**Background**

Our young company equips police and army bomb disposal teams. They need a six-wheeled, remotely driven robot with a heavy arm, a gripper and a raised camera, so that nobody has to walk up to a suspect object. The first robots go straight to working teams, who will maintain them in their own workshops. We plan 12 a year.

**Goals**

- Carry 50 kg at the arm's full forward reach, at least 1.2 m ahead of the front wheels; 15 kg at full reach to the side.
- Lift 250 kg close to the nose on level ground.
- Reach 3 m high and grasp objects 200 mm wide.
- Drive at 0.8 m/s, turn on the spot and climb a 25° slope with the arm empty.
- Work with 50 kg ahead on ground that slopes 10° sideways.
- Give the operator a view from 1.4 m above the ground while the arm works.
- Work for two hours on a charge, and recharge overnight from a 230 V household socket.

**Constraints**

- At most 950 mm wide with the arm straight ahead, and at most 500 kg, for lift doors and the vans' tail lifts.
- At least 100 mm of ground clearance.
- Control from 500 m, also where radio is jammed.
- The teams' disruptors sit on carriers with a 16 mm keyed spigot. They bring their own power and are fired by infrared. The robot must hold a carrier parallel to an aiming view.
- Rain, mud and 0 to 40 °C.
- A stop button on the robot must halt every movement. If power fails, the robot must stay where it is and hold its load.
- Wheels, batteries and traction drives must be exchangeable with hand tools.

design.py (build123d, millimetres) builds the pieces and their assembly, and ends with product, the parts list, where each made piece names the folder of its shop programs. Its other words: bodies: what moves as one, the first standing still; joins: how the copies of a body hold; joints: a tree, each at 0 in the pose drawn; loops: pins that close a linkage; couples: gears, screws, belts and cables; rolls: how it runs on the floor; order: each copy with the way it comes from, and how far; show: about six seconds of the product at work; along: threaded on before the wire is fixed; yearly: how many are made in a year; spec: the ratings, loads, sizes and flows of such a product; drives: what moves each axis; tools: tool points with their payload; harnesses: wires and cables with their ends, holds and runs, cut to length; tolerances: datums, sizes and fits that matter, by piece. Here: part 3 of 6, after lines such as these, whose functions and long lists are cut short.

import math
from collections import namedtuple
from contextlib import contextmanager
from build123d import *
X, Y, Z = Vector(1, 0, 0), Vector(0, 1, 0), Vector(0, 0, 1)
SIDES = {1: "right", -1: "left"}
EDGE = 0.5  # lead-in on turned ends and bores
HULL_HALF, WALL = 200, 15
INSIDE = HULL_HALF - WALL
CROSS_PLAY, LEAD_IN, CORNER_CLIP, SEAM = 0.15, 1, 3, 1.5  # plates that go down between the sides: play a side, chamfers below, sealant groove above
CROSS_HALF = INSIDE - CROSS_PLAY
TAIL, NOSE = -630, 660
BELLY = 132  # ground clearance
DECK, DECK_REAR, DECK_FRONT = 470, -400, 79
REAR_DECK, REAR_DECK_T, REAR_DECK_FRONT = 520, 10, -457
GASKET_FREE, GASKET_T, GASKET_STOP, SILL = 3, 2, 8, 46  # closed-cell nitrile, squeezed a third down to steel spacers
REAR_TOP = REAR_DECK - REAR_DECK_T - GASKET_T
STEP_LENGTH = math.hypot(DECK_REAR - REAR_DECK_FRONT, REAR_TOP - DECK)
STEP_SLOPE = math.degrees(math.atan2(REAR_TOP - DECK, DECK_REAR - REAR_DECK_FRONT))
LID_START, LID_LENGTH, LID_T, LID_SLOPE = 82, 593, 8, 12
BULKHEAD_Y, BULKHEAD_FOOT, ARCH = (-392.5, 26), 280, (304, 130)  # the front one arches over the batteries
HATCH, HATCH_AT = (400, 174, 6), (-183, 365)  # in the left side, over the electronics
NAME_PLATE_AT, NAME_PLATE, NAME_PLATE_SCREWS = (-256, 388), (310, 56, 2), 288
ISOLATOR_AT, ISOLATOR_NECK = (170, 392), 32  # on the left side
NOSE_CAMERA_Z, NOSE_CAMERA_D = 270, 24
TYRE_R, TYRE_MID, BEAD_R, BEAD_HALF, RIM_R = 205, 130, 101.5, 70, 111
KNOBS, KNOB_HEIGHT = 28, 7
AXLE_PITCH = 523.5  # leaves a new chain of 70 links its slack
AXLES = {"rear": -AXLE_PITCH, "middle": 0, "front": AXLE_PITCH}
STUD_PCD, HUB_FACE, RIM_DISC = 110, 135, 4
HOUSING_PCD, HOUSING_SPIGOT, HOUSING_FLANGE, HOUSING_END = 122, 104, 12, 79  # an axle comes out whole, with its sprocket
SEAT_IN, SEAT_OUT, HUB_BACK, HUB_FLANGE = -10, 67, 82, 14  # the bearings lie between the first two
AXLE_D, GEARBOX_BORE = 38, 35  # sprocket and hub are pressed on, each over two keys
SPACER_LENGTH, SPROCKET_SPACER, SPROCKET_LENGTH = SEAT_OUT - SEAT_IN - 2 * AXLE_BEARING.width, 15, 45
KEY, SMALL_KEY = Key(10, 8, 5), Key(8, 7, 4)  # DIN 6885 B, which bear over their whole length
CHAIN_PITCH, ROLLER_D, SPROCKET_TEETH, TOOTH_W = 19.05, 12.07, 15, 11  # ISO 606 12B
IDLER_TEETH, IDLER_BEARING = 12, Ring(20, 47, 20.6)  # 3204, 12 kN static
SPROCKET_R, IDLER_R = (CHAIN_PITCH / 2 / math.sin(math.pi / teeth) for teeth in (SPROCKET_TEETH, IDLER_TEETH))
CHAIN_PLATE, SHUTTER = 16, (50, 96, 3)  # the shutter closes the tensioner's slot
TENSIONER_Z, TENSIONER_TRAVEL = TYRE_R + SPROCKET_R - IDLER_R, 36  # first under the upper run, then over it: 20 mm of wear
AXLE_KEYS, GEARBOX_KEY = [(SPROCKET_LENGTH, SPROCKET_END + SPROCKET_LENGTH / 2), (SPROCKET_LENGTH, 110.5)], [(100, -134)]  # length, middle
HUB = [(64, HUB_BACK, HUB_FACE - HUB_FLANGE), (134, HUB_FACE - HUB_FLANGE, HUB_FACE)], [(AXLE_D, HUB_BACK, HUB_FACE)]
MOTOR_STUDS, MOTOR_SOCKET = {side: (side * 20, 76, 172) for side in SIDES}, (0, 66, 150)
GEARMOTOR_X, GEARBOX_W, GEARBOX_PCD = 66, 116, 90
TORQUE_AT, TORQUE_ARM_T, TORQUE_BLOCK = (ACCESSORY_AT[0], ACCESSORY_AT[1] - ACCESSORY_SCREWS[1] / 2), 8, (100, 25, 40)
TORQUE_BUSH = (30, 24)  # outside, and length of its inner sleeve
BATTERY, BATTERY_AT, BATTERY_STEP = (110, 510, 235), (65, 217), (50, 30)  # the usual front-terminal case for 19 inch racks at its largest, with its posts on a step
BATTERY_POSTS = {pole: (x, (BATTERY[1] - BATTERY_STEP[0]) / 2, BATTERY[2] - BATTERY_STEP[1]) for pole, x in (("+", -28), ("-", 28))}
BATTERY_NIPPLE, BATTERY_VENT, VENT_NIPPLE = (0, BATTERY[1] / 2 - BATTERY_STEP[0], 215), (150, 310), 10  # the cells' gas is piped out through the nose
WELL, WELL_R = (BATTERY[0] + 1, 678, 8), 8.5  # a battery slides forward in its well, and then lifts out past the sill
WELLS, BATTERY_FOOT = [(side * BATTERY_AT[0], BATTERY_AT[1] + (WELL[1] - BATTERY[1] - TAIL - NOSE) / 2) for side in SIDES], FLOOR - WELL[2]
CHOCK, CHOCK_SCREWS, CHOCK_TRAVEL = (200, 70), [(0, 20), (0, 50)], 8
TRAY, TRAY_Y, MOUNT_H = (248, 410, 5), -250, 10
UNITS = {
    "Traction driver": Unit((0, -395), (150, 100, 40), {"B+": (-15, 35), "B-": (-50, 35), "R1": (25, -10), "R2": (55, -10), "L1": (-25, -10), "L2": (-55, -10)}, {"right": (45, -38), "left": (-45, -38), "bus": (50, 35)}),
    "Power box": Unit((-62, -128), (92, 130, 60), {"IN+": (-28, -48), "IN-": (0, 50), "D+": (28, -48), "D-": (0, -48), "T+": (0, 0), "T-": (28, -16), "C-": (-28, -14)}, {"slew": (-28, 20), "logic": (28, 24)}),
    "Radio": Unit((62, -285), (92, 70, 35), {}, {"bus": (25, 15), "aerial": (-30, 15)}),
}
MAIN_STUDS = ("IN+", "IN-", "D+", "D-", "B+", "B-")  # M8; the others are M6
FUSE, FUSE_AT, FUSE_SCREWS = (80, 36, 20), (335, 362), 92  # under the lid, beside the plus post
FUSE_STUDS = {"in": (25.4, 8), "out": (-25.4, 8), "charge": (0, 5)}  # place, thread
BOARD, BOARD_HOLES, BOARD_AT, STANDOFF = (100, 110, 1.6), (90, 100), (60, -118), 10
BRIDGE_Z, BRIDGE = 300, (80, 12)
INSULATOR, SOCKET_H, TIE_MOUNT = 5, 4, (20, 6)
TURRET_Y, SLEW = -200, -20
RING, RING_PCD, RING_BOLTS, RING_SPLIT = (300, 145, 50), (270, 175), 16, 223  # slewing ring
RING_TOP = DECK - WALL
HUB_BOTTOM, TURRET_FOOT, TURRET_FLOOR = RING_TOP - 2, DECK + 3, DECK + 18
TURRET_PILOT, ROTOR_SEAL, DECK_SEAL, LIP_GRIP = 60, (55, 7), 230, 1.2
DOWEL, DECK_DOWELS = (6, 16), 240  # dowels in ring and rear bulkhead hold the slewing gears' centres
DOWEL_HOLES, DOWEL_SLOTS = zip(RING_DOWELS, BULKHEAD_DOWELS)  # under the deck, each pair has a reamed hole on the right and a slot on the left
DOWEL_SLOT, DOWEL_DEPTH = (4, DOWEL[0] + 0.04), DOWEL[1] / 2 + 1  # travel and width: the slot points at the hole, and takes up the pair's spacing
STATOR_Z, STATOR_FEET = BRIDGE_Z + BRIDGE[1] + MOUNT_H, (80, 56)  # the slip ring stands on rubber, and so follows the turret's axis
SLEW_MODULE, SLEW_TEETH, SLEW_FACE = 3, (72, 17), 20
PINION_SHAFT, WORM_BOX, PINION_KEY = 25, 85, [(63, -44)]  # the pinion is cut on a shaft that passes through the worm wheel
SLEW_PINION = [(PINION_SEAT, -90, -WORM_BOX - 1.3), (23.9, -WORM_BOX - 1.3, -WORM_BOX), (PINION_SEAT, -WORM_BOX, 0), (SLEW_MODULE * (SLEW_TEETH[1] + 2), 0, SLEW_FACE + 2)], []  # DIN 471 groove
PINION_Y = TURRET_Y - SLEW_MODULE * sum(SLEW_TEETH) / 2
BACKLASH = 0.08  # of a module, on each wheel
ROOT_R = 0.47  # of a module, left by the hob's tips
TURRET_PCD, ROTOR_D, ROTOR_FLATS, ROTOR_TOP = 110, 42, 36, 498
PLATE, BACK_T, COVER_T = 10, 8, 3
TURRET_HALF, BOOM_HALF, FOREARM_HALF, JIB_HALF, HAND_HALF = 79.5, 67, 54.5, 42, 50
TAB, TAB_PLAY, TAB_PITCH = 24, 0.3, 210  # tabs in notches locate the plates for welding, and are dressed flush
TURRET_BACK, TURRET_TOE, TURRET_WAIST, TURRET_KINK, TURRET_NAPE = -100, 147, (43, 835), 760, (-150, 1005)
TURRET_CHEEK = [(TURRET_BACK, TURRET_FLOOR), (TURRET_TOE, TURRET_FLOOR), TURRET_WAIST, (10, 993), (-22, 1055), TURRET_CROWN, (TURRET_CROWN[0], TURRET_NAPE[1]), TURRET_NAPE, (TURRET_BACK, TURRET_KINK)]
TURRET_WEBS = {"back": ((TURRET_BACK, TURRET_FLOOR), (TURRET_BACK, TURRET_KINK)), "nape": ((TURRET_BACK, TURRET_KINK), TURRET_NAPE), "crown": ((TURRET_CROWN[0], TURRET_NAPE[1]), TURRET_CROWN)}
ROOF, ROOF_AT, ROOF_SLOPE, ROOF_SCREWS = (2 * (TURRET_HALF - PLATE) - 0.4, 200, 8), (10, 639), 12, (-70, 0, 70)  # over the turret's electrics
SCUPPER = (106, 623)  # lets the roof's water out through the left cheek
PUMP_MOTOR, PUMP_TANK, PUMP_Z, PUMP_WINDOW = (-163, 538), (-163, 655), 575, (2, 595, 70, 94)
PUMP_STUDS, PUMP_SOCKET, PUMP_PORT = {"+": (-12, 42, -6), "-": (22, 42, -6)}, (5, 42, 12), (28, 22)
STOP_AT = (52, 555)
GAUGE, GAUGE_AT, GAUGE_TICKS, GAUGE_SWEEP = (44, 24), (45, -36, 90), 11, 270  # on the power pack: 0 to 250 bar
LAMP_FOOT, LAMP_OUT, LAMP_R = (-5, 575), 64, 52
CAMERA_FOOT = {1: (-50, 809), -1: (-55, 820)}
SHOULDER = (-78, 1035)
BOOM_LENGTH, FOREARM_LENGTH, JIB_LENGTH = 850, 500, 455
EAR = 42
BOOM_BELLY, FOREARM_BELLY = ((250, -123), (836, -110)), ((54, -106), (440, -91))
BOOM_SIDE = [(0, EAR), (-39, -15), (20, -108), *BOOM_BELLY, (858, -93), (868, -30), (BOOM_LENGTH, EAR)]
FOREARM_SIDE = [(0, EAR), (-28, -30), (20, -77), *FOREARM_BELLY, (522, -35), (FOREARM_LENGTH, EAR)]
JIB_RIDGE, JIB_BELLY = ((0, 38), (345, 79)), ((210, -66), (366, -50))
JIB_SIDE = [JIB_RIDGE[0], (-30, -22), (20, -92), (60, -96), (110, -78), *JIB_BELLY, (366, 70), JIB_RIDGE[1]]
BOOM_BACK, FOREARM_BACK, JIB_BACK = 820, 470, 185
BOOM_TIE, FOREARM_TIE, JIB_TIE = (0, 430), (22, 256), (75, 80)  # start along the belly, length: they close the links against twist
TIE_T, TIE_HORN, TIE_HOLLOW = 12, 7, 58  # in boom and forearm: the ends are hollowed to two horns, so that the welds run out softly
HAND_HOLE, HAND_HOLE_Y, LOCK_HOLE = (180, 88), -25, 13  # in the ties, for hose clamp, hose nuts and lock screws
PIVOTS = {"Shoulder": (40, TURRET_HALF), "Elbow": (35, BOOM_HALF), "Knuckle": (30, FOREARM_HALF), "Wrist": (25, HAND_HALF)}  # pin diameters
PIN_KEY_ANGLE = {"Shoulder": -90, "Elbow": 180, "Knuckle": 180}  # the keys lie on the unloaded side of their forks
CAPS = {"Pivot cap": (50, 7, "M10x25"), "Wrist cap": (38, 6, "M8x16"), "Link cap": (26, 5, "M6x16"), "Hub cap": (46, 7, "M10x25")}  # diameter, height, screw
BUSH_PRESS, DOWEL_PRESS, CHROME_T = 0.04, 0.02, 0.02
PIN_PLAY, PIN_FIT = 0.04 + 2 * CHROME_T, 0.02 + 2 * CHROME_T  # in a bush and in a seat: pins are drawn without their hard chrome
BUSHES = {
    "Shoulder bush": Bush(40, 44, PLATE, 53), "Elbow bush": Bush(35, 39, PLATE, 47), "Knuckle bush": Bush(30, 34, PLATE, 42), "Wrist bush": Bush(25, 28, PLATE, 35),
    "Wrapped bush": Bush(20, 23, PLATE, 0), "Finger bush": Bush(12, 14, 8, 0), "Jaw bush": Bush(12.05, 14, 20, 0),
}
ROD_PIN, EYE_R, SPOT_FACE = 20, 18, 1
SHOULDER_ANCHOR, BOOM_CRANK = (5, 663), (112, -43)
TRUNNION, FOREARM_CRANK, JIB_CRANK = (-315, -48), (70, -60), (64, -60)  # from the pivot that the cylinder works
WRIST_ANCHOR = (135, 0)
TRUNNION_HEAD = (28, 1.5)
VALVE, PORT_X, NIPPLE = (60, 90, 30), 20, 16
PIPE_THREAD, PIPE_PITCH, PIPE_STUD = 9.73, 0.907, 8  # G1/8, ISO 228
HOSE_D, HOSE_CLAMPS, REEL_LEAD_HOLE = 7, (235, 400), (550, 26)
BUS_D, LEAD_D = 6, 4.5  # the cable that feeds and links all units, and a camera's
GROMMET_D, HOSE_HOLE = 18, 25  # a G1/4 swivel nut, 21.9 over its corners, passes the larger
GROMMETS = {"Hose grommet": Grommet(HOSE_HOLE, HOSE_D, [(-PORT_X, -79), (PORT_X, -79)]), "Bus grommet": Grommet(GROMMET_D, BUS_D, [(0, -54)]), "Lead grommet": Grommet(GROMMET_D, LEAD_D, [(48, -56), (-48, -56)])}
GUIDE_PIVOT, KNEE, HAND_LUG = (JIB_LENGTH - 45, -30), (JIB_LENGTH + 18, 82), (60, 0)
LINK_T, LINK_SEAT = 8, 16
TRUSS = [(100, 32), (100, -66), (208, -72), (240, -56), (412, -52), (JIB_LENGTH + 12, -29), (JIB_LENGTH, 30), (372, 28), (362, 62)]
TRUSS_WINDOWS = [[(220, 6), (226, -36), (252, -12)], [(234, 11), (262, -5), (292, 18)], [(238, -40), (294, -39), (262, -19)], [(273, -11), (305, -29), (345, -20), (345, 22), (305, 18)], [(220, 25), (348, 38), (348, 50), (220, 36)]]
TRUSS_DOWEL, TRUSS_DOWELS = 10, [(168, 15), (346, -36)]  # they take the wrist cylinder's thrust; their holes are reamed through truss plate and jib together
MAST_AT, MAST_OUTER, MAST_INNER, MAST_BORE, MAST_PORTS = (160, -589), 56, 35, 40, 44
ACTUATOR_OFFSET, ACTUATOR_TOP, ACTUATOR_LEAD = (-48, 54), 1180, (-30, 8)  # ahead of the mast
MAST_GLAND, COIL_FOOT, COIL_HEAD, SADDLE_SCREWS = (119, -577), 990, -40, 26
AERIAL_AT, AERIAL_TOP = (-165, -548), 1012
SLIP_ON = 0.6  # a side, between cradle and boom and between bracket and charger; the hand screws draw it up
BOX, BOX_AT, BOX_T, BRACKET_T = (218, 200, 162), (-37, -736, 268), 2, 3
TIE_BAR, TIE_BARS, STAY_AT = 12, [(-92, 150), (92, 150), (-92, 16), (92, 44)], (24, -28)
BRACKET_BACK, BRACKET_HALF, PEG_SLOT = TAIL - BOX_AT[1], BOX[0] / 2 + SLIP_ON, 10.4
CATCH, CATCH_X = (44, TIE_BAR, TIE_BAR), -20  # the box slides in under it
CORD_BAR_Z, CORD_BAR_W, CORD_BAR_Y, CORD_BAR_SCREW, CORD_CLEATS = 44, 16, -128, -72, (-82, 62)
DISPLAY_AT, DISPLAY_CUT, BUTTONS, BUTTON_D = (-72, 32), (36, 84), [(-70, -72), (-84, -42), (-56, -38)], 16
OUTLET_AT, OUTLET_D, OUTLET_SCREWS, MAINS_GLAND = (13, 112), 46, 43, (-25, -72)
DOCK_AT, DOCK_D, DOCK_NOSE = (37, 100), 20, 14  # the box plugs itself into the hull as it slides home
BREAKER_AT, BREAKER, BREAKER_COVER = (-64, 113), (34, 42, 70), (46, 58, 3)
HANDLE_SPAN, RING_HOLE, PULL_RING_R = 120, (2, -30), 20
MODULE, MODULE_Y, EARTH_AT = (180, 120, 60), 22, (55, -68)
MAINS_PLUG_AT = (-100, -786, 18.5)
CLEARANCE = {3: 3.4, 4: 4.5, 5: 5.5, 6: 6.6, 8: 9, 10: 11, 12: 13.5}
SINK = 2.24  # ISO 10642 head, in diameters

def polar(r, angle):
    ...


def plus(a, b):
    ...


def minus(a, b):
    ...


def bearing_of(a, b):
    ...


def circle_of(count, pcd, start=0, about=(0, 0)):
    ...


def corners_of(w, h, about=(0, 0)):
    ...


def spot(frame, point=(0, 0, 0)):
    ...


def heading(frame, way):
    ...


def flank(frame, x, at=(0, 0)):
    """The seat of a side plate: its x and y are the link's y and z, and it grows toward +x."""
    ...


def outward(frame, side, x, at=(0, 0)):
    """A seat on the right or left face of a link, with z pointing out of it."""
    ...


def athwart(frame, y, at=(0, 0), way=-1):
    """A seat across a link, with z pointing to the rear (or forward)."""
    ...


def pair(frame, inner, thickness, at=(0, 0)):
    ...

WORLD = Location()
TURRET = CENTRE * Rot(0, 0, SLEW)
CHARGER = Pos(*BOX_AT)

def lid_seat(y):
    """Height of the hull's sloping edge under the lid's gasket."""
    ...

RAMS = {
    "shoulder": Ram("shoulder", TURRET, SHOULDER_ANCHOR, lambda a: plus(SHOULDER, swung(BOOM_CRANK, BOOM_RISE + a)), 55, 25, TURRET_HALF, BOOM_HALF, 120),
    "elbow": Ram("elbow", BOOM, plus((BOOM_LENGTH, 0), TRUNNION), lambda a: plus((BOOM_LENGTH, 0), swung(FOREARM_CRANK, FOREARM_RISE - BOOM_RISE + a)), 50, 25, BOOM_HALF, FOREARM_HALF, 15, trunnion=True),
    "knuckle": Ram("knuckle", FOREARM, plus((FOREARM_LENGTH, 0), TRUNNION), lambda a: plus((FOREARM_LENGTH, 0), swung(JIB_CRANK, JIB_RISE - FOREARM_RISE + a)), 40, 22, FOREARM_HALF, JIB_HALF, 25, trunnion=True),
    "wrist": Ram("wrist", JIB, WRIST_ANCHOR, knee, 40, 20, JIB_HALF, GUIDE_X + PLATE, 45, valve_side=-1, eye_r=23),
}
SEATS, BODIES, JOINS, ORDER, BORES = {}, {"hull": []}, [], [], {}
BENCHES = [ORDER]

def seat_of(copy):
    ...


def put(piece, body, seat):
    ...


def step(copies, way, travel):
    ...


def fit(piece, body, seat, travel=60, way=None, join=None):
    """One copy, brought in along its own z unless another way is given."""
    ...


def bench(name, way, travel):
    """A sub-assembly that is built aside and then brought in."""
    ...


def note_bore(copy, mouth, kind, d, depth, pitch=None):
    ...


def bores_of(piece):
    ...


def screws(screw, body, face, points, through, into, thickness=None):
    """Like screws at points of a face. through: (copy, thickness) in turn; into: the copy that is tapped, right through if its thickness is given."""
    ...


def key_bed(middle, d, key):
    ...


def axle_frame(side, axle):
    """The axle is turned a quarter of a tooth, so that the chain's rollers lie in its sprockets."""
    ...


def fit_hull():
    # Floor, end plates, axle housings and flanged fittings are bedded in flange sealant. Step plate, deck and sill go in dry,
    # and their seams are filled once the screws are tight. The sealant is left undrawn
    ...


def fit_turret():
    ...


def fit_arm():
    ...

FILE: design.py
def fit_charger():
    """The box slides into its dock, with two pegs in the bracket's slots, and two hand screws keep it there. It comes off for a mission."""
    half, top = BOX[0] / 2, CHARGER * Pos(0, 0, BOX[2])
    with bench("charger bracket", -Y, 60):  # TIG welded
        bracket = fit("Bracket back", "hull", athwart(CHARGER, BRACKET_BACK))
        arms = {side: fit("Bracket side", "hull", seat, way=X * side, join=("weld", bracket)) for side, seat in pair(CHARGER, BRACKET_HALF, BRACKET_T).items()}
    screws("Button screw M8x16", "hull", athwart(CHARGER, BRACKET_BACK - BRACKET_T), [(x, z) for x in (-30, 35) for z in (-55, -25)], [(bracket, BRACKET_T)], "Rear plate-1", WALL)
    stay = fit("Bracket stay", "hull", flank(CHARGER, 0, STAY_AT), way=-Z)
    for side, screw in ((1, "Locking screw M6x16"), (-1, "Button screw M6x16")):
        screws(screw, "hull", outward(CHARGER, side, BRACKET_HALF + BRACKET_T, STAY_AT), [(0, 0)], [(arms[side], BRACKET_T)], stay)
    seat = athwart(WORLD, TAIL, (CATCH_X, BOX_AT[2] + BOX[2] + SLIP_ON + CATCH[1] / 2))
    catch = fit("Charger catch", "hull", seat, 20)
    screws("Cap screw M4x20", "hull", seat * Pos(0, 0, CATCH[2]), circle_of(2, SADDLE_SCREWS), [(catch, CATCH[2])], "Rear plate-1")
    with bench("charger", -Y, 230):
        base = fit("Charger base", "hull", CHARGER)
        fit("Earth stud", "hull", CHARGER * Pos(*EARTH_AT, BOX_T), 20, join=("weld", base))
        unit = fit("Charger module", "hull", CHARGER * Pos(0, MODULE_Y, BOX_T), 170)
        screws("Button screw M4x8", "hull", CHARGER * Pos(0, MODULE_Y, 0) * Rot(180, 0, 0), corners_of(150, 90), [(base, BOX_T)], unit)
        fit("Cord grip", "hull", CHARGER * Pos(*MAINS_GLAND, 0) * Rot(180, 0, 0), 20, join=("snap", base))
        fit("Mains plug", "hull", flank(WORLD, MAINS_PLUG_AT[0], MAINS_PLUG_AT[1:]), way=-Y)
        bar = fit("Cord bar", "hull", CHARGER * Pos(0, CORD_BAR_Y, CORD_BAR_Z), 80, -Y)
        for side in SIDES:
            at = (CORD_BAR_SCREW, CORD_BAR_Z)
            screws("Button screw M5x12", "hull", outward(CHARGER, side, half + BRACKET_T, at), [(0, 0)], [(bar, BRACKET_T), (base, BOX_T)], None)
            fit("Nut M5", "hull", outward(CHARGER, -side, BOX_T - half, at), 12)
        seat = flank(CHARGER, half, BREAKER_AT)
        breaker = fit("Mains breaker", "hull", seat, 80)
        screws("Button screw M3x6", "hull", seat * Pos(0, 0, BREAKER_COVER[2]), corners_of(BREAKER_COVER[0] - 7, BREAKER_COVER[1] - 7), [(breaker, BREAKER_COVER[2])], base, BOX_T)
        seat = flank(CHARGER, half, OUTLET_AT)
        outlet = fit("Charger outlet", "hull", seat, 40)
        screws("Button screw M3x8", "hull", seat * Pos(0, 0, 5), corners_of(OUTLET_SCREWS, OUTLET_SCREWS), [(outlet, 5)], base, BOX_T)
        with bench("charger hood", Z, 180):
            hood = fit("Charger hood", "hull", top)
            bars = [fit("Tie bar", "hull", flank(CHARGER, 0, at), 230, join=("weld", hood)) for at in TIE_BARS]  # TIG
            fit("Earth stud", "hull", top * Pos(*EARTH_AT, -BOX_T) * Rot(180, 0, 0), 20, join=("weld", hood))
            for face in (top * Pos(-12, 14, 0) * Rot(0, 0, 90), athwart(CHARGER, -BOX[1] / 2, (0, 128))):
                handle = fit("Handle", "hull", face, 30)
                screws("Button screw M5x10", "hull", face * Pos(0, 0, -BOX_T) * Rot(180, 0, 0), circle_of(2, HANDLE_SPAN), [(hood, BOX_T)], handle)
            fit("Charge plug", "hull", athwart(CHARGER, BOX[1] / 2, DOCK_AT, 1), 30, join=("snap", hood))
            fit("Charger display", "hull", top * Pos(*DISPLAY_AT), 30, join=("snap", hood))
            for at in BUTTONS:
                fit("Charger button", "hull", top * Pos(*at), 30, join=("snap", hood))  # held by its own ring nut
        for side in SIDES:
            for at, tie, kind in zip(TIE_BARS, bars, ("Button", "Button", "Cap")):  # the cap heads are the pegs
                screws(f"{kind} screw M6x12", "hull", outward(CHARGER, side, half, at), [(0, 0)], [(base, BOX_T)], tie)
    for side in SIDES:
        screws("Locking screw M6x16", "hull", outward(CHARGER, side, BRACKET_HALF + BRACKET_T, TIE_BARS[3]), [(0, 0)], [(arms[side], BRACKET_T + SLIP_ON), (base, BOX_T)], bars[3])
    ring = put("Pull ring", "hull", athwart(CHARGER, RING_HOLE[0], (BRACKET_HALF + BRACKET_T / 2, RING_HOLE[1] - PULL_RING_R - 2.4)))
    BENCHES[-1].append({"put": [ring], "in_place": "opened"})
    JOINS.append([ring, arms[1], "linked"])


def fit_wheels():
    for (side, axle), hub in HUBS.items():
        frame, body = axle_frame(side, axle), f"{SIDES[side]} {axle} wheel"
        studs = circle_of(4, STUD_PCD, 45)
        for at in studs:
            note_bore(hub, frame * Pos(*at, HUB_FACE), "tapped through", 10, HUB_FLANGE)
        step([put("Stud M10x32", body, frame * Pos(*at, HUB_FACE + 18)) for at in studs], X * side, 30)
        with bench(body, X * side, 150):
            middle = frame * Pos(0, 0, TYRE_MID)
            rim = fit("Rim", body, middle)
            fit("Tyre valve", body, middle * VALVE_SEAT, 12, join=("snap", rim))
            TYRES[body] = fit("Tyre", body, middle, 180, join=("snap", rim))  # levered over the flange and seated by its air
        step([put("Nut M10", body, frame * Pos(*at, HUB_FACE + RIM_DISC)) for at in studs], X * side, 30)


SPROCKETS, CHAINS, IDLERS, HUBS, GEARMOTORS, TYRES, TIES, BANJOS = ({} for _ in range(8))
TURRET_BOARD = flank(TURRET, PLATE - TURRET_HALF, (25, 560))
VALVE_SEAT = Rot(0, 0, 70) * Pos(90, 0, 40) * Rot(0, -45, 0)
fit_hull()
fit_turret()
fit_arm()
fit_wheels()


# Features that many pieces share

CUT = Mode.SUBTRACT
STANDING, HANGING = (Align.CENTER, Align.CENTER, Align.MIN), (Align.CENTER, Align.CENTER, Align.MAX)


def screw_holes(piece):
    """Drills, countersinks, taps and reams the part being built for the screws and dowels that meet it."""
    bores = bores_of(piece)
    for kind, d, depth, pitch in sorted({bore[1:] for bore in bores}):
        with Locations(*[bore.mouth for bore in bores if bore[1:] == (kind, d, depth, pitch)]):
            Cylinder((CLEARANCE[d] if kind in ("clear", "sunk") else d) / 2, depth, align=HANGING, mode=CUT)
            if kind == "tapped":
                Cylinder(tap_drill(d, pitch) / 2, depth + 2 * pitch, align=HANGING, mode=CUT)
            if kind == "sunk":
                Cone(d / 2, SINK * d / 2, (SINK - 1) * d / 2, align=HANGING, mode=CUT)


def tap_drill(d, pitch):
    return math.ceil((d - pitch) * 10 - 0.01) / 10


def block(x, y, z, mode=Mode.ADD):
    """A box between limits in x, y and z."""
    with Locations((sum(x) / 2, sum(y) / 2, sum(z) / 2)):
        Box(abs(x[1] - x[0]), abs(y[1] - y[0]), abs(z[1] - z[0]), mode=mode)


def boss(d, length, at=(0, 0, 0), way=Z, mode=Mode.ADD):
    """A round boss, or bore, from a point along a direction."""
    with Locations(Plane(at, z_dir=way)):
        Cylinder(d / 2, length, align=STANDING, mode=mode)


def holes(d, *points):
    with Locations(*points):
        Circle(d / 2, mode=CUT)


def discs(r, *points):
    with Locations(*points):
        Circle(r)


def tabs(length):
    """Where the tabs of a welded plate lie, from its start."""
    count = math.ceil(length / TAB_PITCH)
    return [round(length * (k + 0.5) / count) for k in range(count)]


def notches(edge, start, length, depth):
    """Cuts the notches for the tabs of a plate that lies along an edge."""
    angle = bearing_of(*edge)
    with Locations(*[plus(edge[0], polar(start + at, angle)) for at in tabs(length)]):
        Rectangle(TAB + TAB_PLAY, 2 * depth, rotation=angle, mode=CUT)


def tabbed(half, length, start=0):
    """A sketch of a plate between two sides, with its tabs."""
    with BuildSketch() as web:
        with Locations((0, start + length / 2)):
            Rectangle(2 * (half - PLATE), length)
        with Locations(*[(0, start + at) for at in tabs(length)]):
            Rectangle(2 * half, TAB)
    return web.sketch


def keyed_hole(pivot, at):
    d, angle = PIVOTS[pivot][0], PIN_KEY_ANGLE[pivot]
    holes(d, at)
    with Locations(plus(at, polar(d / 2, angle))):
        RectangleRounded(SMALL_KEY.height, SMALL_KEY.width + TAB_PLAY, EDGE, rotation=angle, mode=CUT)


def shape(points, corner=0):
    """A sketch of a polygon, with its corners rounded."""
    turn = sum(a[0] * b[1] - a[1] * b[0] for a, b in zip(points, points[1:] + points[:1]))
    with BuildSketch() as sketch:
        Polygon(*(points if turn > 0 else points[::-1]), align=None)
        if corner:
            fillet(sketch.vertices(), corner)
    return sketch.sketch


def hexagon(flats):
    with BuildSketch() as sketch:
        RegularPolygon(flats / 2, 6, major_radius=False)
    return sketch.sketch


def contour(steps, inward=1):
    """(radius, z) along a list of steps, with a lead-in on each end and shoulder but those of a circlip's groove. inward is -1 for a bore."""
    points, least = [], [1.5 if end - start > 3.5 else 3.6 for _, start, end in steps]
    for k, (d, start, end) in enumerate(steps):
        r = d / 2
        first, last = (not 0 <= n < len(steps) or (d - steps[n][0]) * inward > least[n] for n in (k - 1, k + 1))
        points += [(r - EDGE * inward, start), (r, start + EDGE)] if first else [(r, start)]
        points += [(r, end - EDGE), (r - EDGE * inward, end)] if last else [(r, end)]
    return points


def turned(steps):
    """The half section of a turned piece, ready to revolve about z."""
    outside, inside = steps
    return Plane.XZ * shape(contour(outside) + (contour(inside, -1) or [(0, outside[0][1]), (0, outside[-1][2])])[::-1])


def channel(width, depth, t):
    """Section of a sheet folded to a U, with inner radius t: its back lies on y = 0 and its legs point to +y."""
    with BuildSketch() as section:
        with Locations((0, depth)):
            RectangleRounded(width, 2 * depth, 2 * t)
            RectangleRounded(width - 2 * t, 2 * (depth - t), t, mode=CUT)
            Rectangle(width, depth, align=(Align.CENTER, Align.MIN), mode=CUT)
    return section.sketch


def tooth_gaps(module, teeth):
    """The gaps of a 20 degree involute wheel that has a tooth on +x."""
    pitch, pressure = module * teeth / 2, math.radians(20)
    base, root, tip = pitch * math.cos(pressure), pitch - 1.25 * module, pitch + 1.05 * module

    def flank_point(r, side):
        roll = math.acos(min(1, base / r))
        half = (math.pi / 2 - BACKLASH) / teeth + math.tan(pressure) - pressure - math.tan(roll) + roll
        return polar(r, side * (180 / teeth - math.degrees(half)))

    start = max(base, root)
    with BuildSketch() as gap:
        with BuildLine():
            for side in (1, -1):
                ThreePointArc(*(flank_point(r, side) for r in (start, pitch, tip)))
                if start > root:
                    Line(flank_point(root, side), flank_point(start, side))
            Line(flank_point(root, 1), flank_point(root, -1))
            Polyline(flank_point(tip, 1), (tip + module, 0), flank_point(tip, -1))
        make_face()
        fillet(gap.vertices().group_by(Axis.X)[0], ROOT_R * module)
    with BuildSketch() as gaps:
        with PolarLocations(0, teeth, 180 / teeth):
            add(gap.sketch)
    return gaps.sketch


KEYWAYS = {38: (KEY.width, 22.3), 35: (KEY.width, 20.8), 25: (SMALL_KEY.width, 15.8), 16: (5, 10.3)}  # DIN 6885 by bore: width, reach from the axis


def keyway(bore, start, end, at=(0, 0), twin=False):
    width, reach = KEYWAYS[bore]
    block((at[0] - reach * twin, at[0] + reach), (at[1] - width / 2, at[1] + width / 2), (start, end), CUT)


def key_seats(places, d, key=KEY, turn=0):
    for length, middle in places:
        with BuildSketch() as seat:
            SlotCenterToCenter(length, key.width)
        extrude(Rot(0, 0, turn) * (key_bed(middle, d, key) * seat.sketch), key.height, mode=CUT)


def keyed_shaft(bore, start, end, key_from):
    """The output shaft of a gearmotor, with its key."""
    width, reach = KEYWAYS[bore]
    boss(bore - 0.03, end - start, (0, 0, start))
    block((0, reach - 0.3), (-width / 2, width / 2), (key_from, end - 1))


def make_turned(piece):
    with BuildPart() as part:
        revolve(turned(TURNED[piece]), Axis.Z)
        screw_holes(piece)
    return part.part


def make_plate(piece, width, length, t, corner=0):
    """A plain rectangular plate with its screw holes."""
    with BuildPart() as plate:
        with BuildSketch() as blank:
            Rectangle(width, length)
            if corner:
                fillet(blank.vertices(), corner)
        extrude(amount=t)
        screw_holes(piece)
    return plate.part


def make_web(half, length, t, start):
    """A plain plate that is welded between two sides."""
    with BuildPart() as web:
        extrude(tabbed(half, length, start), t)
    return web.part


def make_ring(outside, bore, width):
    """A bearing's ring or a lip seal."""
    with BuildPart() as ring:
        boss(outside, width)
        boss(bore, width, mode=CUT)
        chamfer(ring.edges().filter_by(GeomType.CIRCLE), EDGE)
    return ring.part


# Hull


def make_hull_side(side):
    with BuildPart() as wall:
        with BuildSketch():
            top = [(NOSE, lid_seat(NOSE)), (DECK_FRONT, lid_seat(DECK_FRONT)), (DECK_FRONT, DECK), (DECK_REAR, DECK), (REAR_DECK_FRONT, REAR_TOP), (TAIL, REAR_TOP)]
            add(shape([(TAIL, BELLY), (NOSE, BELLY), *top]))
            holes(HOUSING_SPIGOT, *[(y, TYRE_R) for y in AXLES.values()])
            with Locations(*circle_of(2, AXLE_PITCH, about=(0, TENSIONER_Z + TENSIONER_TRAVEL / 2))):
                SlotCenterToCenter(TENSIONER_TRAVEL, CLEARANCE[12], rotation=90, mode=CUT)
            if side == "left":
                holes(ISOLATOR_NECK, ISOLATOR_AT)
                for way in (-1, 1):  # the post between the hatch's two openings carries the slip ring's bridge
                    near, far = TURRET_Y + way * BRIDGE[0] / 2, HATCH_AT[0] + way * (HATCH[0] / 2 - WALL)
                    with Locations(((near + far) / 2, HATCH_AT[1])):
                        RectangleRounded(abs(far - near), HATCH[1] - 2 * WALL, WALL, mode=CUT)
        extrude(amount=WALL)
        screw_holes(f"Hull side {side}")
    return wall.part


def make_floor():
    with BuildPart() as floor:
        Box(2 * INSIDE, NOSE - TAIL - 2 * WALL, WALL, align=STANDING)
        with BuildSketch(Plane.XY.offset(WALL)):
            with Locations(*WELLS):
                RectangleRounded(*WELL[:2], WELL_R)
        extrude(amount=-WELL[2], mode=CUT)
        screw_holes("Floor")
    return floor.part


def make_rear_plate():
    with BuildPart() as plate:
        with BuildSketch():
            Rectangle(2 * INSIDE, REAR_TOP - BELLY, align=(Align.CENTER, Align.MIN))
        extrude(amount=WALL)
        screw_holes("Rear plate")
    return plate.part


def make_front_plate():
    with BuildPart() as plate:
        with BuildSketch(Plane.YZ):
            add(shape([(0, 0), (lid_seat(NOSE) - BELLY, 0), (lid_seat(NOSE - WALL) - BELLY, WALL), (0, WALL)]))
        extrude(amount=INSIDE, both=True)
        boss(NOSE_CAMERA_D, WALL, (0, NOSE_CAMERA_Z - BELLY, 0), mode=CUT)
        screw_holes("Front plate")
    return plate.part


def make_bulkhead(piece, windows):
    with BuildPart() as plate:
        with BuildSketch():
            blank = Rectangle(2 * CROSS_HALF, RING_TOP - BULKHEAD_FOOT, align=(Align.CENTER, Align.MIN))
            chamfer(blank.vertices().group_by(Axis.Y)[0], CORNER_CLIP)
            for at, size in windows:
                with Locations(at):
                    RectangleRounded(*size, 15, mode=CUT)
        extrude(amount=WALL)
        screw_holes(piece)
    return plate.part


def make_rear_bulkhead():
    return make_bulkhead("Rear bulkhead", [((side * 102, 85), (100, 120)) for side in SIDES])


def make_front_bulkhead():
    return make_bulkhead("Front bulkhead", [((0, 0), (ARCH[0], 2 * ARCH[1]))])


MITRED = {"Step plate": (STEP_LENGTH, 90 - STEP_SLOPE, -STEP_SLOPE), "Lid sill": (SILL, -LID_SLOPE, 0)}  # length on top, rear and front mitre


def make_mitred_plate(piece):
    """A sloping plate whose edges are cut to stand flat against a deck's edge or lie under a gasket."""
    length, rear, front = MITRED[piece]
    with BuildPart() as plate:
        with BuildSketch(Plane.YZ):
            add(shape([(0, WALL), (-WALL * math.tan(math.radians(rear)), 0), (length - WALL * math.tan(math.radians(front)), 0), (length, WALL)]))
        extrude(amount=INSIDE, both=True)
        with BuildSketch(Plane.XZ) as section:
            Rectangle(2 * CROSS_HALF, WALL, align=(Align.CENTER, Align.MIN))
            chamfer(section.vertices().group_by(Axis.Y)[0], LEAD_IN)
            chamfer(section.vertices().group_by(Axis.Y)[-1], SEAM)
        extrude(amount=2 * length, both=True, mode=Mode.INTERSECT)
        screw_holes(piece)
    return plate.part


def make_main_deck():
    with BuildPart() as deck:
        block((-CROSS_HALF, CROSS_HALF), (DECK_REAR + SEAM - TURRET_Y, DECK_FRONT - TURRET_Y), (0, WALL))  # the bulkhead closes the seam behind it
        chamfer(deck.edges().filter_by(Axis.Y).group_by(Axis.Z)[0], LEAD_IN)
        chamfer(deck.edges().filter_by(Axis.Y).group_by(Axis.Z)[-1], SEAM)
        boss(DECK_SEAL, WALL, mode=CUT)
        with BuildSketch():
            discs(DOWEL[0] / 2, *DOWEL_HOLES)
            with Locations(*DOWEL_SLOTS):
                SlotCenterToCenter(*DOWEL_SLOT)
        extrude(amount=DOWEL_DEPTH, mode=CUT)
        screw_holes("Main deck")
    return deck.part


def make_rear_deck():
    middle = (0, (TAIL + REAR_DECK_FRONT) / 2)
    with BuildPart() as deck:
        with BuildSketch():
            RectangleRounded(2 * HULL_HALF, REAR_DECK_FRONT - TAIL, 2)
            with Locations(minus(MAST_AT, middle)):
                RectangleRounded(MAST_INNER + 2, MAST_INNER + 2, 5, mode=CUT)
            holes(GROMMET_D, minus(plus(plus(MAST_AT, ACTUATOR_OFFSET), ACTUATOR_LEAD), middle))
        extrude(amount=REAR_DECK_T)
        screw_holes("Rear deck")
    return deck.part


def make_lid():
    return make_plate("Lid", 2 * HULL_HALF, LID_LENGTH, LID_T, 2)


def make_gasket(piece, width, length):
    with BuildPart() as gasket:
        with BuildSketch():
            RectangleRounded(width, length, 2)
            RectangleRounded(width - 2 * WALL, length - 2 * WALL, 3, mode=CUT)
            holes(GASKET_STOP, *[tuple(spot(bore.mouth)[:2]) for bore in bores_of(piece)])
        extrude(amount=GASKET_FREE)
    return gasket.part


def make_name_plate():
    with BuildPart() as plate:
        with BuildSketch():
            SlotOverall(*NAME_PLATE[:2])
        extrude(amount=NAME_PLATE[2])
        screw_holes("Name plate")
    return plate.part


def make_electronics_tray():
    with BuildPart() as tray:
        with BuildSketch():
            RectangleRounded(*TRAY[:2], 6)
        extrude(amount=TRAY[2])
        screw_holes("Electronics tray")
    return tray.part


def make_slip_ring_bridge():
    with BuildPart() as bridge:
        with BuildSketch():
            Rectangle(2 * CROSS_HALF, BRIDGE[0])
            holes(50, (0, 0))
        extrude(amount=BRIDGE[1])
        chamfer(bridge.edges().filter_by(Axis.Y).group_by(Axis.Z)[0], LEAD_IN)
        screw_holes("Slip ring bridge")
    return bridge.part


def make_tow_eye():
    with BuildPart() as eye:
        boss(12, 20.5, way=-Z)
        boss(30, 7)
        with Locations(Plane((0, 0, 26), z_dir=X)):
            Torus(21, 6)
    return eye.part


def make_breather():
    with BuildPart() as vent:
        with BuildSketch():
            RegularPolygon(8.5, 6, major_radius=False)
        extrude(amount=4)
        boss(15, 9)
        boss(12, 10, way=-Z)
        boss(6, 10, way=-Z, mode=CUT)
    return vent.part


def make_battery_vent():
    with BuildPart() as vent:
        add(make_breather())
        boss(10, WALL, way=-Z)
        boss(6, WALL + VENT_NIPPLE, way=-Z)
        boss(3, WALL + VENT_NIPPLE + 9, (0, 0, 9), -Z, CUT)
    return vent.part


def make_grommet(piece):
    hole, bore, _ = GROMMETS[piece]
    with BuildPart() as grommet:
        boss(hole + 6, 3)
        boss(hole + 0.1, ROOF[2], way=-Z)
        boss(bore, ROOF[2] + 3, (0, 0, 3), -Z, CUT)
    return grommet.part


def make_cable_gland():
    with BuildPart() as gland:
        with BuildSketch():
            RegularPolygon(7.5, 6, major_radius=False)
        extrude(amount=14)
        boss(12, 28, (0, 0, -10))
        boss(BUS_D, 28, (0, 0, -10), mode=CUT)
    return gland.part


def make_aerial():
    with BuildPart() as aerial:
        boss(12, 14, way=-Z)
        boss(28, 5)
        boss(20, 45)
        boss(10, AERIAL_TOP - REAR_DECK)
        fillet(aerial.edges().sort_by(Axis.Z)[-1], 3)
    return aerial.part


def make_nose_camera():
    with BuildPart() as camera:
        with BuildSketch():
            RectangleRounded(112, 60, 8)
        extrude(amount=10)
        boss(NOSE_CAMERA_D - 1, WALL, way=-Z)
        socket((0, 0, -WALL), -Z)
        for x, d in ((-31, 20), (0, 26), (31, 20)):
            boss(d, 2, (x, 0, 8), mode=CUT)
        screw_holes("Nose camera")
    return camera.part


# Wheels and their drive


def make_keyed_axle(piece, steps, gearbox_key=()):
    with BuildPart() as axle:
        revolve(turned(steps), Axis.Z)
        for turn in (0, 180):
            key_seats(AXLE_KEYS, AXLE_D, turn=turn)
        key_seats(gearbox_key, GEARBOX_BORE)
        screw_holes(piece)
    return axle.part


def make_wheel_hub():
    with BuildPart() as hub:
        revolve(turned(HUB), Axis.Z)
        keyway(*HUB[1][0], twin=True)
        screw_holes("Wheel hub")
    return hub.part


def make_key(length, size=KEY):
    with BuildPart() as key:
        Box(length, size.width, size.height, align=STANDING)
    return key.part


def make_circlip(outside, bore, t, gap):
    with BuildPart() as clip:
        boss(outside, t)
        boss(bore, t, mode=CUT)
        block((0, outside), (-gap / 2, gap / 2), (0, t), CUT)
    return clip.part


def sprocket_teeth(teeth, r):
    seat = ROLLER_D / 2 + 0.05
    with BuildSketch() as wheel:
        Circle(r + 4)
        with PolarLocations(r, teeth):
            Circle(seat, mode=CUT)
            add(shape([polar(seat, -115), (6, -10), (6, 10), polar(seat, 115)]), mode=CUT)
    return wheel.sketch


def make_sprocket(ends):
    with BuildPart() as sprocket:
        Cylinder(30, SPROCKET_LENGTH)
        for end in ends:
            extrude(Pos(0, 0, end * (SPROCKET_LENGTH - TOOTH_W) / 2) * sprocket_teeth(SPROCKET_TEETH, SPROCKET_R), TOOTH_W / 2, both=True)
        Cylinder(AXLE_D / 2, SPROCKET_LENGTH, mode=CUT)
        keyway(AXLE_D, -SPROCKET_LENGTH / 2, SPROCKET_LENGTH / 2, twin=True)
    return sprocket.part

def make_idler_sprocket():
    with BuildPart() as idler:  # with its bearing's outer ring
        Cylinder(IDLER_BEARING.outside / 2 + 4, IDLER_BEARING.width)
        extrude(sprocket_teeth(IDLER_TEETH, IDLER_R), TOOTH_W / 2, both=True)
        Cylinder(15.03, IDLER_BEARING.width, mode=CUT)
    return idler.part


def make_idler_bearing():
    with BuildPart() as race:
        Cylinder(15, IDLER_BEARING.width)
        Cylinder(IDLER_BEARING.bore / 2, IDLER_BEARING.width, mode=CUT)
    return race.part


def make_chain():
    wrap, run = SPROCKET_TEETH / 2, round(2 * AXLE_PITCH / CHAIN_PITCH) / 2
    half = [plus((AXLE_PITCH / 2, 0), polar(SPROCKET_R, 180 * k / wrap - 90)) if k < wrap else (AXLE_PITCH * (0.5 - (k - wrap) / run), SPROCKET_R) for k in range(int(wrap + run))]
    rollers = half + [(-x, -y) for x, y in half]
    with BuildPart() as chain:  # link plates drawn as one strand
        with BuildSketch(Plane.XY.offset(6), Plane.XY.offset(-9.5)):
            SlotCenterToCenter(AXLE_PITCH, 2 * SPROCKET_R + CHAIN_PLATE)
            SlotCenterToCenter(AXLE_PITCH, 2 * SPROCKET_R - CHAIN_PLATE, mode=CUT)
        extrude(amount=3.5)
        with BuildSketch():
            discs(ROLLER_D / 2, *rollers)
        extrude(amount=6, both=True)
    return chain.part


def make_tyre():
    crown = TYRE_R - KNOB_HEIGHT
    rows = [(crown, 0, 0, 0), (crown - 2.5, 28, 10, 0.5), (crown - 9.5, 53, 21, 0), (crown - 22, 71, 58, 0.5)]  # radius, from the middle, lean, stagger
    with BuildPart() as knob:
        with BuildSketch(Plane.YZ.offset(-3)):
            Rectangle(25, 21)
        extrude(amount=KNOB_HEIGHT + 2.8, taper=14)
    with BuildPart() as tyre:
        with BuildSketch(Plane.XZ):
            with BuildLine():
                for s in (1, -1):
                    Polyline((115, s * 62), (BEAD_R, s * 58), (BEAD_R, s * BEAD_HALF), (RIM_R, s * BEAD_HALF), (116, s * 76))
                    ThreePointArc((116, s * 76), (140, s * 80), (166, s * 76))
                    ThreePointArc((166, s * 76), (178, s * 69.5), (186, s * 59))
                    ThreePointArc((115, s * 62), (150, s * 73), (180, s * 55))
                ThreePointArc((186, 59), (crown, 0), (186, -59))
                ThreePointArc((180, 55), (crown - 7, 0), (180, -55))
            make_face()
            discs(2.5, (124, 77), (124, -77))  # the rib that guards the rim
        revolve(axis=Axis.Z)
        with Locations(*[Rot(0, 0, 360 * (k + stagger) / KNOBS) * Pos(r, 0, s * z) * Rot(0, -s * lean, 0) for r, z, lean, stagger in rows for s in ((1, -1) if z else (1,)) for k in range(KNOBS)]):
            add(knob.part)
    return tyre.part


VALVE_HOLE = 11.3  # for a TR412 valve


def make_rim():
    t, well, disc = 2.5, 84, HUB_FACE - TYRE_MID
    bed = [(well, 30.5), (BEAD_R, 48), (BEAD_R, BEAD_HALF), (RIM_R, BEAD_HALF), (RIM_R, 78), (RIM_R - t, 78), (RIM_R - 2 * t, BEAD_HALF + t), (BEAD_R - t, BEAD_HALF + t), (BEAD_R - t, 49), (well - t, 31.5)]
    dish = [(well - t, 20), (70, disc + RIM_DISC), (24, disc + RIM_DISC), (24, disc), (71, disc), (well - t, 14)]
    with BuildPart() as rim:  # 8 inch bead seats
        with BuildSketch(Plane.XZ) as section:
            add(shape(bed + dish + [(r, -z) for r, z in reversed(bed)]))
            fillet([corner for corner in section.vertices() if (round(corner.X, 1), round(abs(corner.Y), 1)) in bed[-3:] + dish[:2]], 4)
        revolve(axis=Axis.Z)
        for at in circle_of(4, STUD_PCD, 45):
            boss(CLEARANCE[10], RIM_DISC, (*at, disc), mode=CUT)
        boss(VALVE_HOLE, 6, spot(VALVE_SEAT, (0, 0, 2)), -heading(VALVE_SEAT, Z), CUT)
    return rim.part


def make_tyre_valve():
    with BuildPart() as valve:
        boss(13, 3, (0, 0, -2.5), -Z)
        Cylinder(VALVE_HOLE / 2, 6)
        with Locations((0, 0, 0.2)):
            Cone(7, 4, 12, align=STANDING)
        boss(8, 32)
    return valve.part


def terminal(at, way=Z, d=6):
    """A threaded stud on its foot, with the nut that clamps a ring terminal."""
    boss(d + 10, INSULATOR, at, way)
    boss(d, 16, at, way)
    extrude(Plane(Vector(at) + way * (INSULATOR + 1.5), z_dir=way) * shape(circle_of(6, 1.9 * d)), 0.8 * d)


def socket(at, way=Z):
    boss(12, SOCKET_H, at, way)


def make_traction_gearmotor():
    half = GEARBOX_W / 2
    with BuildPart() as motor:
        with BuildSketch(Plane.YZ):
            RectangleRounded(112, 112, 14)
        extrude(amount=half, both=True)
        boss(114, 180, (0, 0, 55))
        boss(96, 40, (0, 0, 235))
        block((-34, 34), (35, 76), (150, 215))
        for at in MOTOR_STUDS.values():
            terminal(at, Y)
        socket(MOTOR_SOCKET, -Z)
        boss(55, GEARBOX_W, (-half, 0, 0), X, CUT)
        boss(90, 30.1, (-15.05, 0, 0), X, CUT)
        screw_holes("Traction gearmotor")
    return motor.part


def make_traction_output():
    with BuildPart() as sleeve:
        Cylinder(27.47, GEARBOX_W)
        Cylinder(44, 30)  # the bevel wheel
        Cylinder(GEARBOX_BORE / 2, GEARBOX_W, mode=CUT)
        keyway(GEARBOX_BORE, -GEARBOX_W / 2, GEARBOX_W / 2)
    return sleeve.part


def make_torque_arm():
    eye = minus(TORQUE_AT, (AXLES["rear"], TYRE_R))
    with BuildPart() as arm:
        with BuildSketch():
            add(shape([(-40, 0), (40, 0), plus(eye, (18, 0)), plus(eye, (-18, 0))]))
            RectangleRounded(96, 96, 8)
            discs(24, eye)
            holes(64, (0, 0))
            holes(TORQUE_BUSH[0], eye)
        extrude(amount=TORQUE_ARM_T)
        screw_holes("Torque arm")
    return arm.part


def make_torque_bush():
    outside, length = TORQUE_BUSH
    with BuildPart() as bush:  # two steel sleeves with rubber between them
        boss(outside + BUSH_PRESS, length - 4, (0, 0, 2))
        boss(16, length)
        boss(10.2, length, mode=CUT)
    return bush.part


def make_washer(outside, bore, t):
    with BuildPart() as washer:
        boss(outside, t)
        boss(bore, t, mode=CUT)
    return washer.part


# Electrics


def make_battery():
    width, length, height = BATTERY
    with BuildPart() as battery:
        with BuildSketch():
            RectangleRounded(width, length, 8)
        extrude(amount=height)
        fillet(battery.edges().group_by(Axis.Z)[-1], 4)
        block((-width, width), (length / 2 - BATTERY_STEP[0], length), (height - BATTERY_STEP[1], height), CUT)
        for y in (-215, 165):  # a lifting handle across a recess
            block((-40, 40), (y - 25, y + 25), (height - 25, height), CUT)
            boss(10, 80, (-40, y, height - 6), X)
        boss(6, VENT_NIPPLE, BATTERY_NIPPLE, Y)
        for at in BATTERY_POSTS.values():
            terminal(at, d=8)
    return battery.part


def make_battery_chock():
    with BuildPart() as chock:
        with BuildSketch():
            RectangleRounded(*CHOCK, 3, align=(Align.CENTER, Align.MIN))
            with Locations(*CHOCK_SCREWS):
                SlotCenterToCenter(CHOCK_TRAVEL, CLEARANCE[8], rotation=90, mode=CUT)
        extrude(amount=BACK_T)
    return chock.part


def stud_size(name):
    return 8 if name in MAIN_STUDS else 6


def make_tray_unit(piece):
    _, (width, length, height), studs, sockets = UNITS[piece]
    with BuildPart() as box:
        with BuildSketch():
            RectangleRounded(width, length, 4)
        extrude(amount=height)
        Box(width + 22, length - 16, 3, align=STANDING)
        for name, at in studs.items():
            terminal((*at, height), d=stud_size(name))
        for at in sockets.values():
            socket((*at, height))
        screw_holes(piece)
    return box.part


def make_main_fuse():
    with BuildPart() as holder:
        with BuildSketch():
            RectangleRounded(*FUSE[:2], 4)
        extrude(amount=FUSE[2])
        Box(FUSE_SCREWS + 12, 24, 3, align=STANDING)
        for x, d in FUSE_STUDS.values():
            terminal((x, 0, FUSE[2]), d=d)
        screw_holes("Main fuse")
    return holder.part


def make_isolator():
    with BuildPart() as switch:
        Box(62, 62, 32, align=HANGING)
        boss(ISOLATOR_NECK - 1, WALL + 5)
        Box(28, 8, WALL + 20, align=STANDING)
        for x in (-15, 15):
            terminal((x, 0, -32), -Z, 8)
        screw_holes("Isolator")
    return switch.part


def make_controller_board():
    with BuildPart() as board:
        with BuildSketch():
            Rectangle(*BOARD[:2])
            holes(3.2, *corners_of(*BOARD_HOLES))
        extrude(amount=BOARD[2])
    return board.part


def make_hexagon(flats, height, bore):
    """A nut or a threaded spacer."""
    with BuildPart() as nut:
        with BuildSketch():
            RegularPolygon(flats / 2, 6, major_radius=False)
            holes(bore, (0, 0))
        extrude(amount=height)
    return nut.part


def make_tie_mount():
    side, height = TIE_MOUNT
    with BuildPart() as mount:
        Box(side, side, 2, align=STANDING)
        Box(12, 7, height, align=STANDING)
        block((-3, 3), (-4, 4), (2, 4), CUT)
    return mount.part


def make_rubber_mount():
    with BuildPart() as mount:
        boss(18, MOUNT_H)
        boss(5, 6.5, way=-Z)
        boss(5, 7, (0, 0, MOUNT_H), -Z, CUT)
    return mount.part


def make_slip_ring_stator():
    with BuildPart() as stator:
        Box(96, 72, 4, align=STANDING)
        boss(70, 83)
        boss(30, 40, (0, 0, 43), mode=CUT)
        boss(44, 60.1, (0, 0, 9.95), mode=CUT)
        screw_holes("Slip ring stator")
    return stator.part


def make_slip_ring_rotor():
    top = ROTOR_TOP - STATOR_Z
    with BuildPart() as rotor:
        boss(40, 60, (0, 0, 10))  # the stack of rings
        boss(29.94, 40, (0, 0, 43))
        boss(ROTOR_D, top - 83, (0, 0, 83))
        for side in SIDES:
            block((side * ROTOR_FLATS / 2, side * ROTOR_D), (-ROTOR_D, ROTOR_D), (top - 14, top), CUT)
    return rotor.part


# Turret


def make_slewing_race(piece, outside, bore):
    with BuildPart() as race:
        boss(outside, RING[2])
        boss(bore, RING[2], mode=CUT)
        screw_holes(piece)
    return race.part


def make_gear(piece, steps, module, teeth):
    with BuildPart() as gear:
        revolve(turned(steps), Axis.Z)
        extrude(tooth_gaps(module, teeth), max(steps[0])[2], dir=Z, mode=CUT)
        screw_holes(piece)
    return gear.part


SLEW_SOCKETS = {"power": ((-50, 20, -20), -X), "bus": ((90, 56, -38), Y)}


def make_slew_gearmotor():
    with BuildPart() as motor:
        block((-50, 50), (BULKHEAD_Y[0] + WALL / 2 - PINION_Y, 50), (1 - WORM_BOX, -1))
        boss(76, 125, (50, 10, -45), X)
        boss(40, WORM_BOX, way=-Z, mode=CUT)
        boss(64, 20.1, (0, 0, -55.05), mode=CUT)
        block((70, 130), (35, 56), (-60, -22))
        for at, way in SLEW_SOCKETS.values():
            socket(at, way)
        screw_holes("Slew gearmotor")
    return motor.part


def make_slew_output():
    with BuildPart() as sleeve:
        boss(39.94, WORM_BOX, way=-Z)
        boss(62, 20, (0, 0, -55))  # the worm wheel
        boss(PINION_SHAFT, WORM_BOX, way=-Z, mode=CUT)
        keyway(PINION_SHAFT, -WORM_BOX, 0)
    return sleeve.part


def make_slew_pinion():
    with BuildPart() as pinion:
        add(make_gear("Slew pinion", SLEW_PINION, SLEW_MODULE, SLEW_TEETH[1]))
        key_seats(PINION_KEY, PINION_SHAFT, SMALL_KEY)
    return pinion.part


def make_turret_base():
    with BuildPart() as base:
        with BuildSketch():
            with Locations((0, (TURRET_BACK + TURRET_TOE) / 2)):
                Rectangle(2 * TURRET_HALF, TURRET_TOE - TURRET_BACK)
            for side in SIDES:
                notches([(side * TURRET_HALF, y) for y in (TURRET_BACK, TURRET_TOE)], 0, TURRET_TOE - TURRET_BACK, PLATE)
            holes(TURRET_PILOT, (0, 0))
        extrude(amount=WALL)
        screw_holes("Turret base")
    return base.part


def web_length(web):
    return round(math.dist(*TURRET_WEBS[web]))


def make_turret_cheek(side):
    with BuildPart() as cheek:
        with BuildSketch():
            add(shape([minus(point, SHOULDER) for point in TURRET_CHEEK]))
            Circle(EAR)
            with Locations(*[minus((TURRET_BACK + at, TURRET_FLOOR), SHOULDER) for at in tabs(TURRET_TOE - TURRET_BACK)]):
                Rectangle(TAB, 2 * WALL)
            for web, edge in TURRET_WEBS.items():
                notches([minus(at, SHOULDER) for at in edge], 0, web_length(web), PLATE)
            if side < 0:
                holes(12, minus(SCUPPER, SHOULDER))
            keyed_hole("Shoulder", (0, 0))
            holes(WRAPPED_SEAT, minus(SHOULDER_ANCHOR, SHOULDER))
            holes(16, *[minus(at, SHOULDER) for at in [CAMERA_FOOT[side]] + [LAMP_FOOT] * (side > 0)])  # for the leads
        extrude(amount=PLATE)
        screw_holes(f"Turret cheek {SIDES[side]}")
    return cheek.part


def make_turret_back():
    with BuildPart() as back:
        with BuildSketch():
            add(tabbed(TURRET_HALF, web_length("back")))
            with Locations((PUMP_WINDOW[0], PUMP_WINDOW[1] - TURRET_FLOOR)):
                RectangleRounded(*PUMP_WINDOW[2:], 5, mode=CUT)
            holes(11, (STOP_AT[0] - 1, STOP_AT[1] - TURRET_FLOOR))
        extrude(amount=PLATE)
        screw_holes("Turret back")
    return back.part


def make_turret_roof():
    with BuildPart() as roof:
        with BuildSketch():
            RectangleRounded(*ROOF[:2], 6)
            for grommet in GROMMETS.values():
                holes(grommet.hole, *grommet.places)
        extrude(amount=ROOF[2])
        screw_holes("Turret roof")
    return roof.part


def make_slip_ring_fork():
    with BuildPart() as fork:
        with BuildSketch():
            SlotOverall(84, 54, rotation=90)
            RectangleRounded(ROTOR_FLATS + 0.1, ROTOR_D + 2, 6, mode=CUT)
        extrude(amount=COVER_T)
        screw_holes("Slip ring fork")
    return fork.part


def make_power_pack():
    motor, tank = (minus(at, (TURRET_BACK, PUMP_Z)) for at in (PUMP_MOTOR, PUMP_TANK))
    with BuildPart() as pack:
        boss(112, 143, (18, *motor), -X)
        boss(108, 78, (18, *tank), -X)
        fillet([edge for edge in pack.edges().filter_by(GeomType.CIRCLE) if edge.arc_center.X < 0], 18)
        boss(116, 12, (-70, *motor), -X)
        block((18, 45), (-116, 0), (-82, 136))
        block((5, 45), (-116, -14), (136, 225))  # header tank, which gives the rods their oil
        block((-50, 45), (-20, 0), (-68, 138))
        block((-29, 35), (0, 42), (-22, 22))
        for x in (-PORT_X, PORT_X):
            boss(13, NIPPLE, (x, *PUMP_PORT))  # G1/4
        for at in PUMP_STUDS.values():
            terminal(at, Y)
        socket(PUMP_SOCKET, Y)
        screw_holes("Power pack")
    return pack.part


def make_pressure_gauge():
    d, depth = GAUGE
    dial, zero = Plane.XY.offset(depth - 3), 90 + GAUGE_SWEEP / 2
    with BuildPart() as gauge:  # without its window
        boss(d, depth)
        fillet(gauge.edges().group_by(Axis.Z)[-1], 2)
        boss(d - 6, 3, dial.origin, mode=CUT)
        with BuildSketch(dial):
            with PolarLocations(d / 2 - 6, GAUGE_TICKS, zero, -GAUGE_SWEEP, endpoint=True):
                Rectangle(4, 0.8)
        extrude(amount=-0.3, mode=CUT)
        with BuildSketch(dial):
            Circle(2.5)
            Rectangle(13, 1.2, rotation=zero, align=(Align.MIN, Align.CENTER))
        extrude(amount=1)
        boss(PIPE_THREAD, PIPE_STUD, way=-Z)
    return gauge.part


def make_stop_box():
    with BuildPart() as box:
        block((-30, 30), (-30, 30), (-6.5, 18))
        boss(22, 16, (0, 0, 2), mode=CUT)
        screw_holes("Stop box")
    return box.part


def make_push_button(neck, head, height):
    with BuildPart() as button:
        boss(head, height)
        fillet(button.edges().sort_by(Axis.Z)[-1], height / 2)
        boss(neck, 15, way=-Z)
    return button.part


def make_work_lamp():
    with BuildPart() as lamp:
        with BuildSketch(Plane.XY.offset(LAMP_OUT)):
            with BuildLine():
                ThreePointArc((0, 14), (16, 39), (46, LAMP_R - 3))
                Polyline((46, LAMP_R - 3), (112, LAMP_R - 3), (112, LAMP_R), (126, LAMP_R), (126, LAMP_R - 5), (122, LAMP_R - 5), (122, 0), (0, 0), (0, 14))
            make_face()
        revolve(axis=Axis((0, 0, LAMP_OUT), X))
        boss(62, 4)
        boss(26, LAMP_OUT - 6, (4, 0, 0))
        screw_holes("Work lamp")
    return lamp.part


def make_lamp_lens():
    with BuildPart() as lens:
        boss(2 * LAMP_R - 10.2, 4)
    return lens.part


def make_box_camera(piece):
    with BuildPart() as camera:
        with BuildSketch(Plane.YZ.offset(-20)):
            RectangleRounded(48, 58, 4, align=(Align.CENTER, Align.MIN))
        extrude(amount=125)
        block((90, 105), (-24, 22), (2, 56), CUT)
        boss(32, 8, (90, 0, 29), X)
        block((-8, 44), (18, 38), (0, 4))
        screw_holes(piece)
    return camera.part


# Arm


def bush_seat(pivot):
    return BUSHES[f"{pivot} bush"].seat


WRAPPED_SEAT = bush_seat("Wrapped")


def make_link_side(piece, points, length, back, belly, span, pivot, next_pivot, crank):
    with BuildPart() as side:
        with BuildSketch():
            add(shape(points))
            discs(EAR, (0, 0), (length, 0))
            holes(bush_seat(pivot), (0, 0))
            keyed_hole(next_pivot, (length, 0))
            notches(((0, EAR), (back, EAR)), 0, back, BACK_T)
            notches(belly, *span, TIE_T)
            holes(WRAPPED_SEAT, crank, plus((length, 0), TRUNNION))
        extrude(amount=PLATE)
        screw_holes(piece)
    return side.part


def make_boom_side():
    return make_link_side("Boom side", BOOM_SIDE, BOOM_LENGTH, BOOM_BACK, BOOM_BELLY, BOOM_TIE, "Shoulder", "Elbow", BOOM_CRANK)


def make_forearm_side():
    return make_link_side("Forearm side", FOREARM_SIDE, FOREARM_LENGTH, FOREARM_BACK, FOREARM_BELLY, FOREARM_TIE, "Elbow", "Knuckle", FOREARM_CRANK)


def make_link_tie(piece, half, length, ram, hand_hole=False):
    """The plate that closes a link's belly, with a hole in line with each trunnion pin's lock screw."""
    lock = Axis.Z.located(seat_of(f"{piece}-1").inverse() * ram.frame).intersect(Plane.XY.offset(TIE_T / 2))
    with BuildPart() as plate:
        with BuildSketch():
            add(tabbed(half, length, -length / 2))
            with Locations((0, -length / 2), (0, length / 2)):
                SlotOverall(2 * TIE_HOLLOW, 2 * (half - PLATE - TIE_HORN), rotation=90, mode=CUT)
            holes(LOCK_HOLE, *[(side * ram.lock_x, round(lock.Y)) for side in SIDES])
            if hand_hole:
                with Locations((0, HAND_HOLE_Y)):
                    SlotOverall(*HAND_HOLE, rotation=90, mode=CUT)
        extrude(amount=TIE_T)
    return plate.part


def make_boom_back():
    with BuildPart() as back:
        with BuildSketch():
            add(tabbed(BOOM_HALF, BOOM_BACK, -BOOM_BACK / 2))
            holes(REEL_LEAD_HOLE[1], (0, REEL_LEAD_HOLE[0] - BOOM_BACK / 2))
        extrude(amount=BACK_T)
        screw_holes("Boom back")
    return back.part


def make_jib_side():
    with BuildPart() as side:
        with BuildSketch():
            add(shape(JIB_SIDE))
            Circle(JIB_RIDGE[0][1])
            holes(bush_seat("Knuckle"), (0, 0))
            holes(WRAPPED_SEAT, JIB_CRANK, WRIST_ANCHOR)
            holes(TRUSS_DOWEL - DOWEL_PRESS, *TRUSS_DOWELS)
            notches(JIB_RIDGE, 0, JIB_BACK, BACK_T)
            notches(JIB_BELLY, *JIB_TIE, BACK_T)
        extrude(amount=PLATE)
        screw_holes("Jib side")
    return side.part


def make_truss_plate():
    with BuildPart() as truss:
        with BuildSketch():
            add(shape(TRUSS, 4))
            discs(32, (JIB_LENGTH, 0))
            for window in TRUSS_WINDOWS:
                add(shape(window, 3), mode=CUT)
            holes(ROD_PIN, (JIB_LENGTH, 0))
            holes(WRAPPED_SEAT, GUIDE_PIVOT)
            holes(TRUSS_DOWEL - DOWEL_PRESS, *TRUSS_DOWELS)
        extrude(amount=LINK_T)
        screw_holes("Truss plate")
    return truss.part


def pin_steps(d, half):
    return [(d - PIN_PLAY, -half, half)], []


def link_pin_steps(half):
    seat = LINK_SEAT - PIN_FIT
    return [(seat, -half - LINK_T, -half), (ROD_PIN - PIN_PLAY, -half, half), (seat, half, half + LINK_T)], []


def trunnion_steps(joint):
    return [(ROD_PIN - PIN_PLAY, -PLATE - 1 - RAMS[joint].socket, 0), (TRUNNION_HEAD[0], 0, TRUNNION_HEAD[1])], []


def cap_steps(piece):
    return [(CAPS[piece][0], 0, CAPS[piece][1])], []
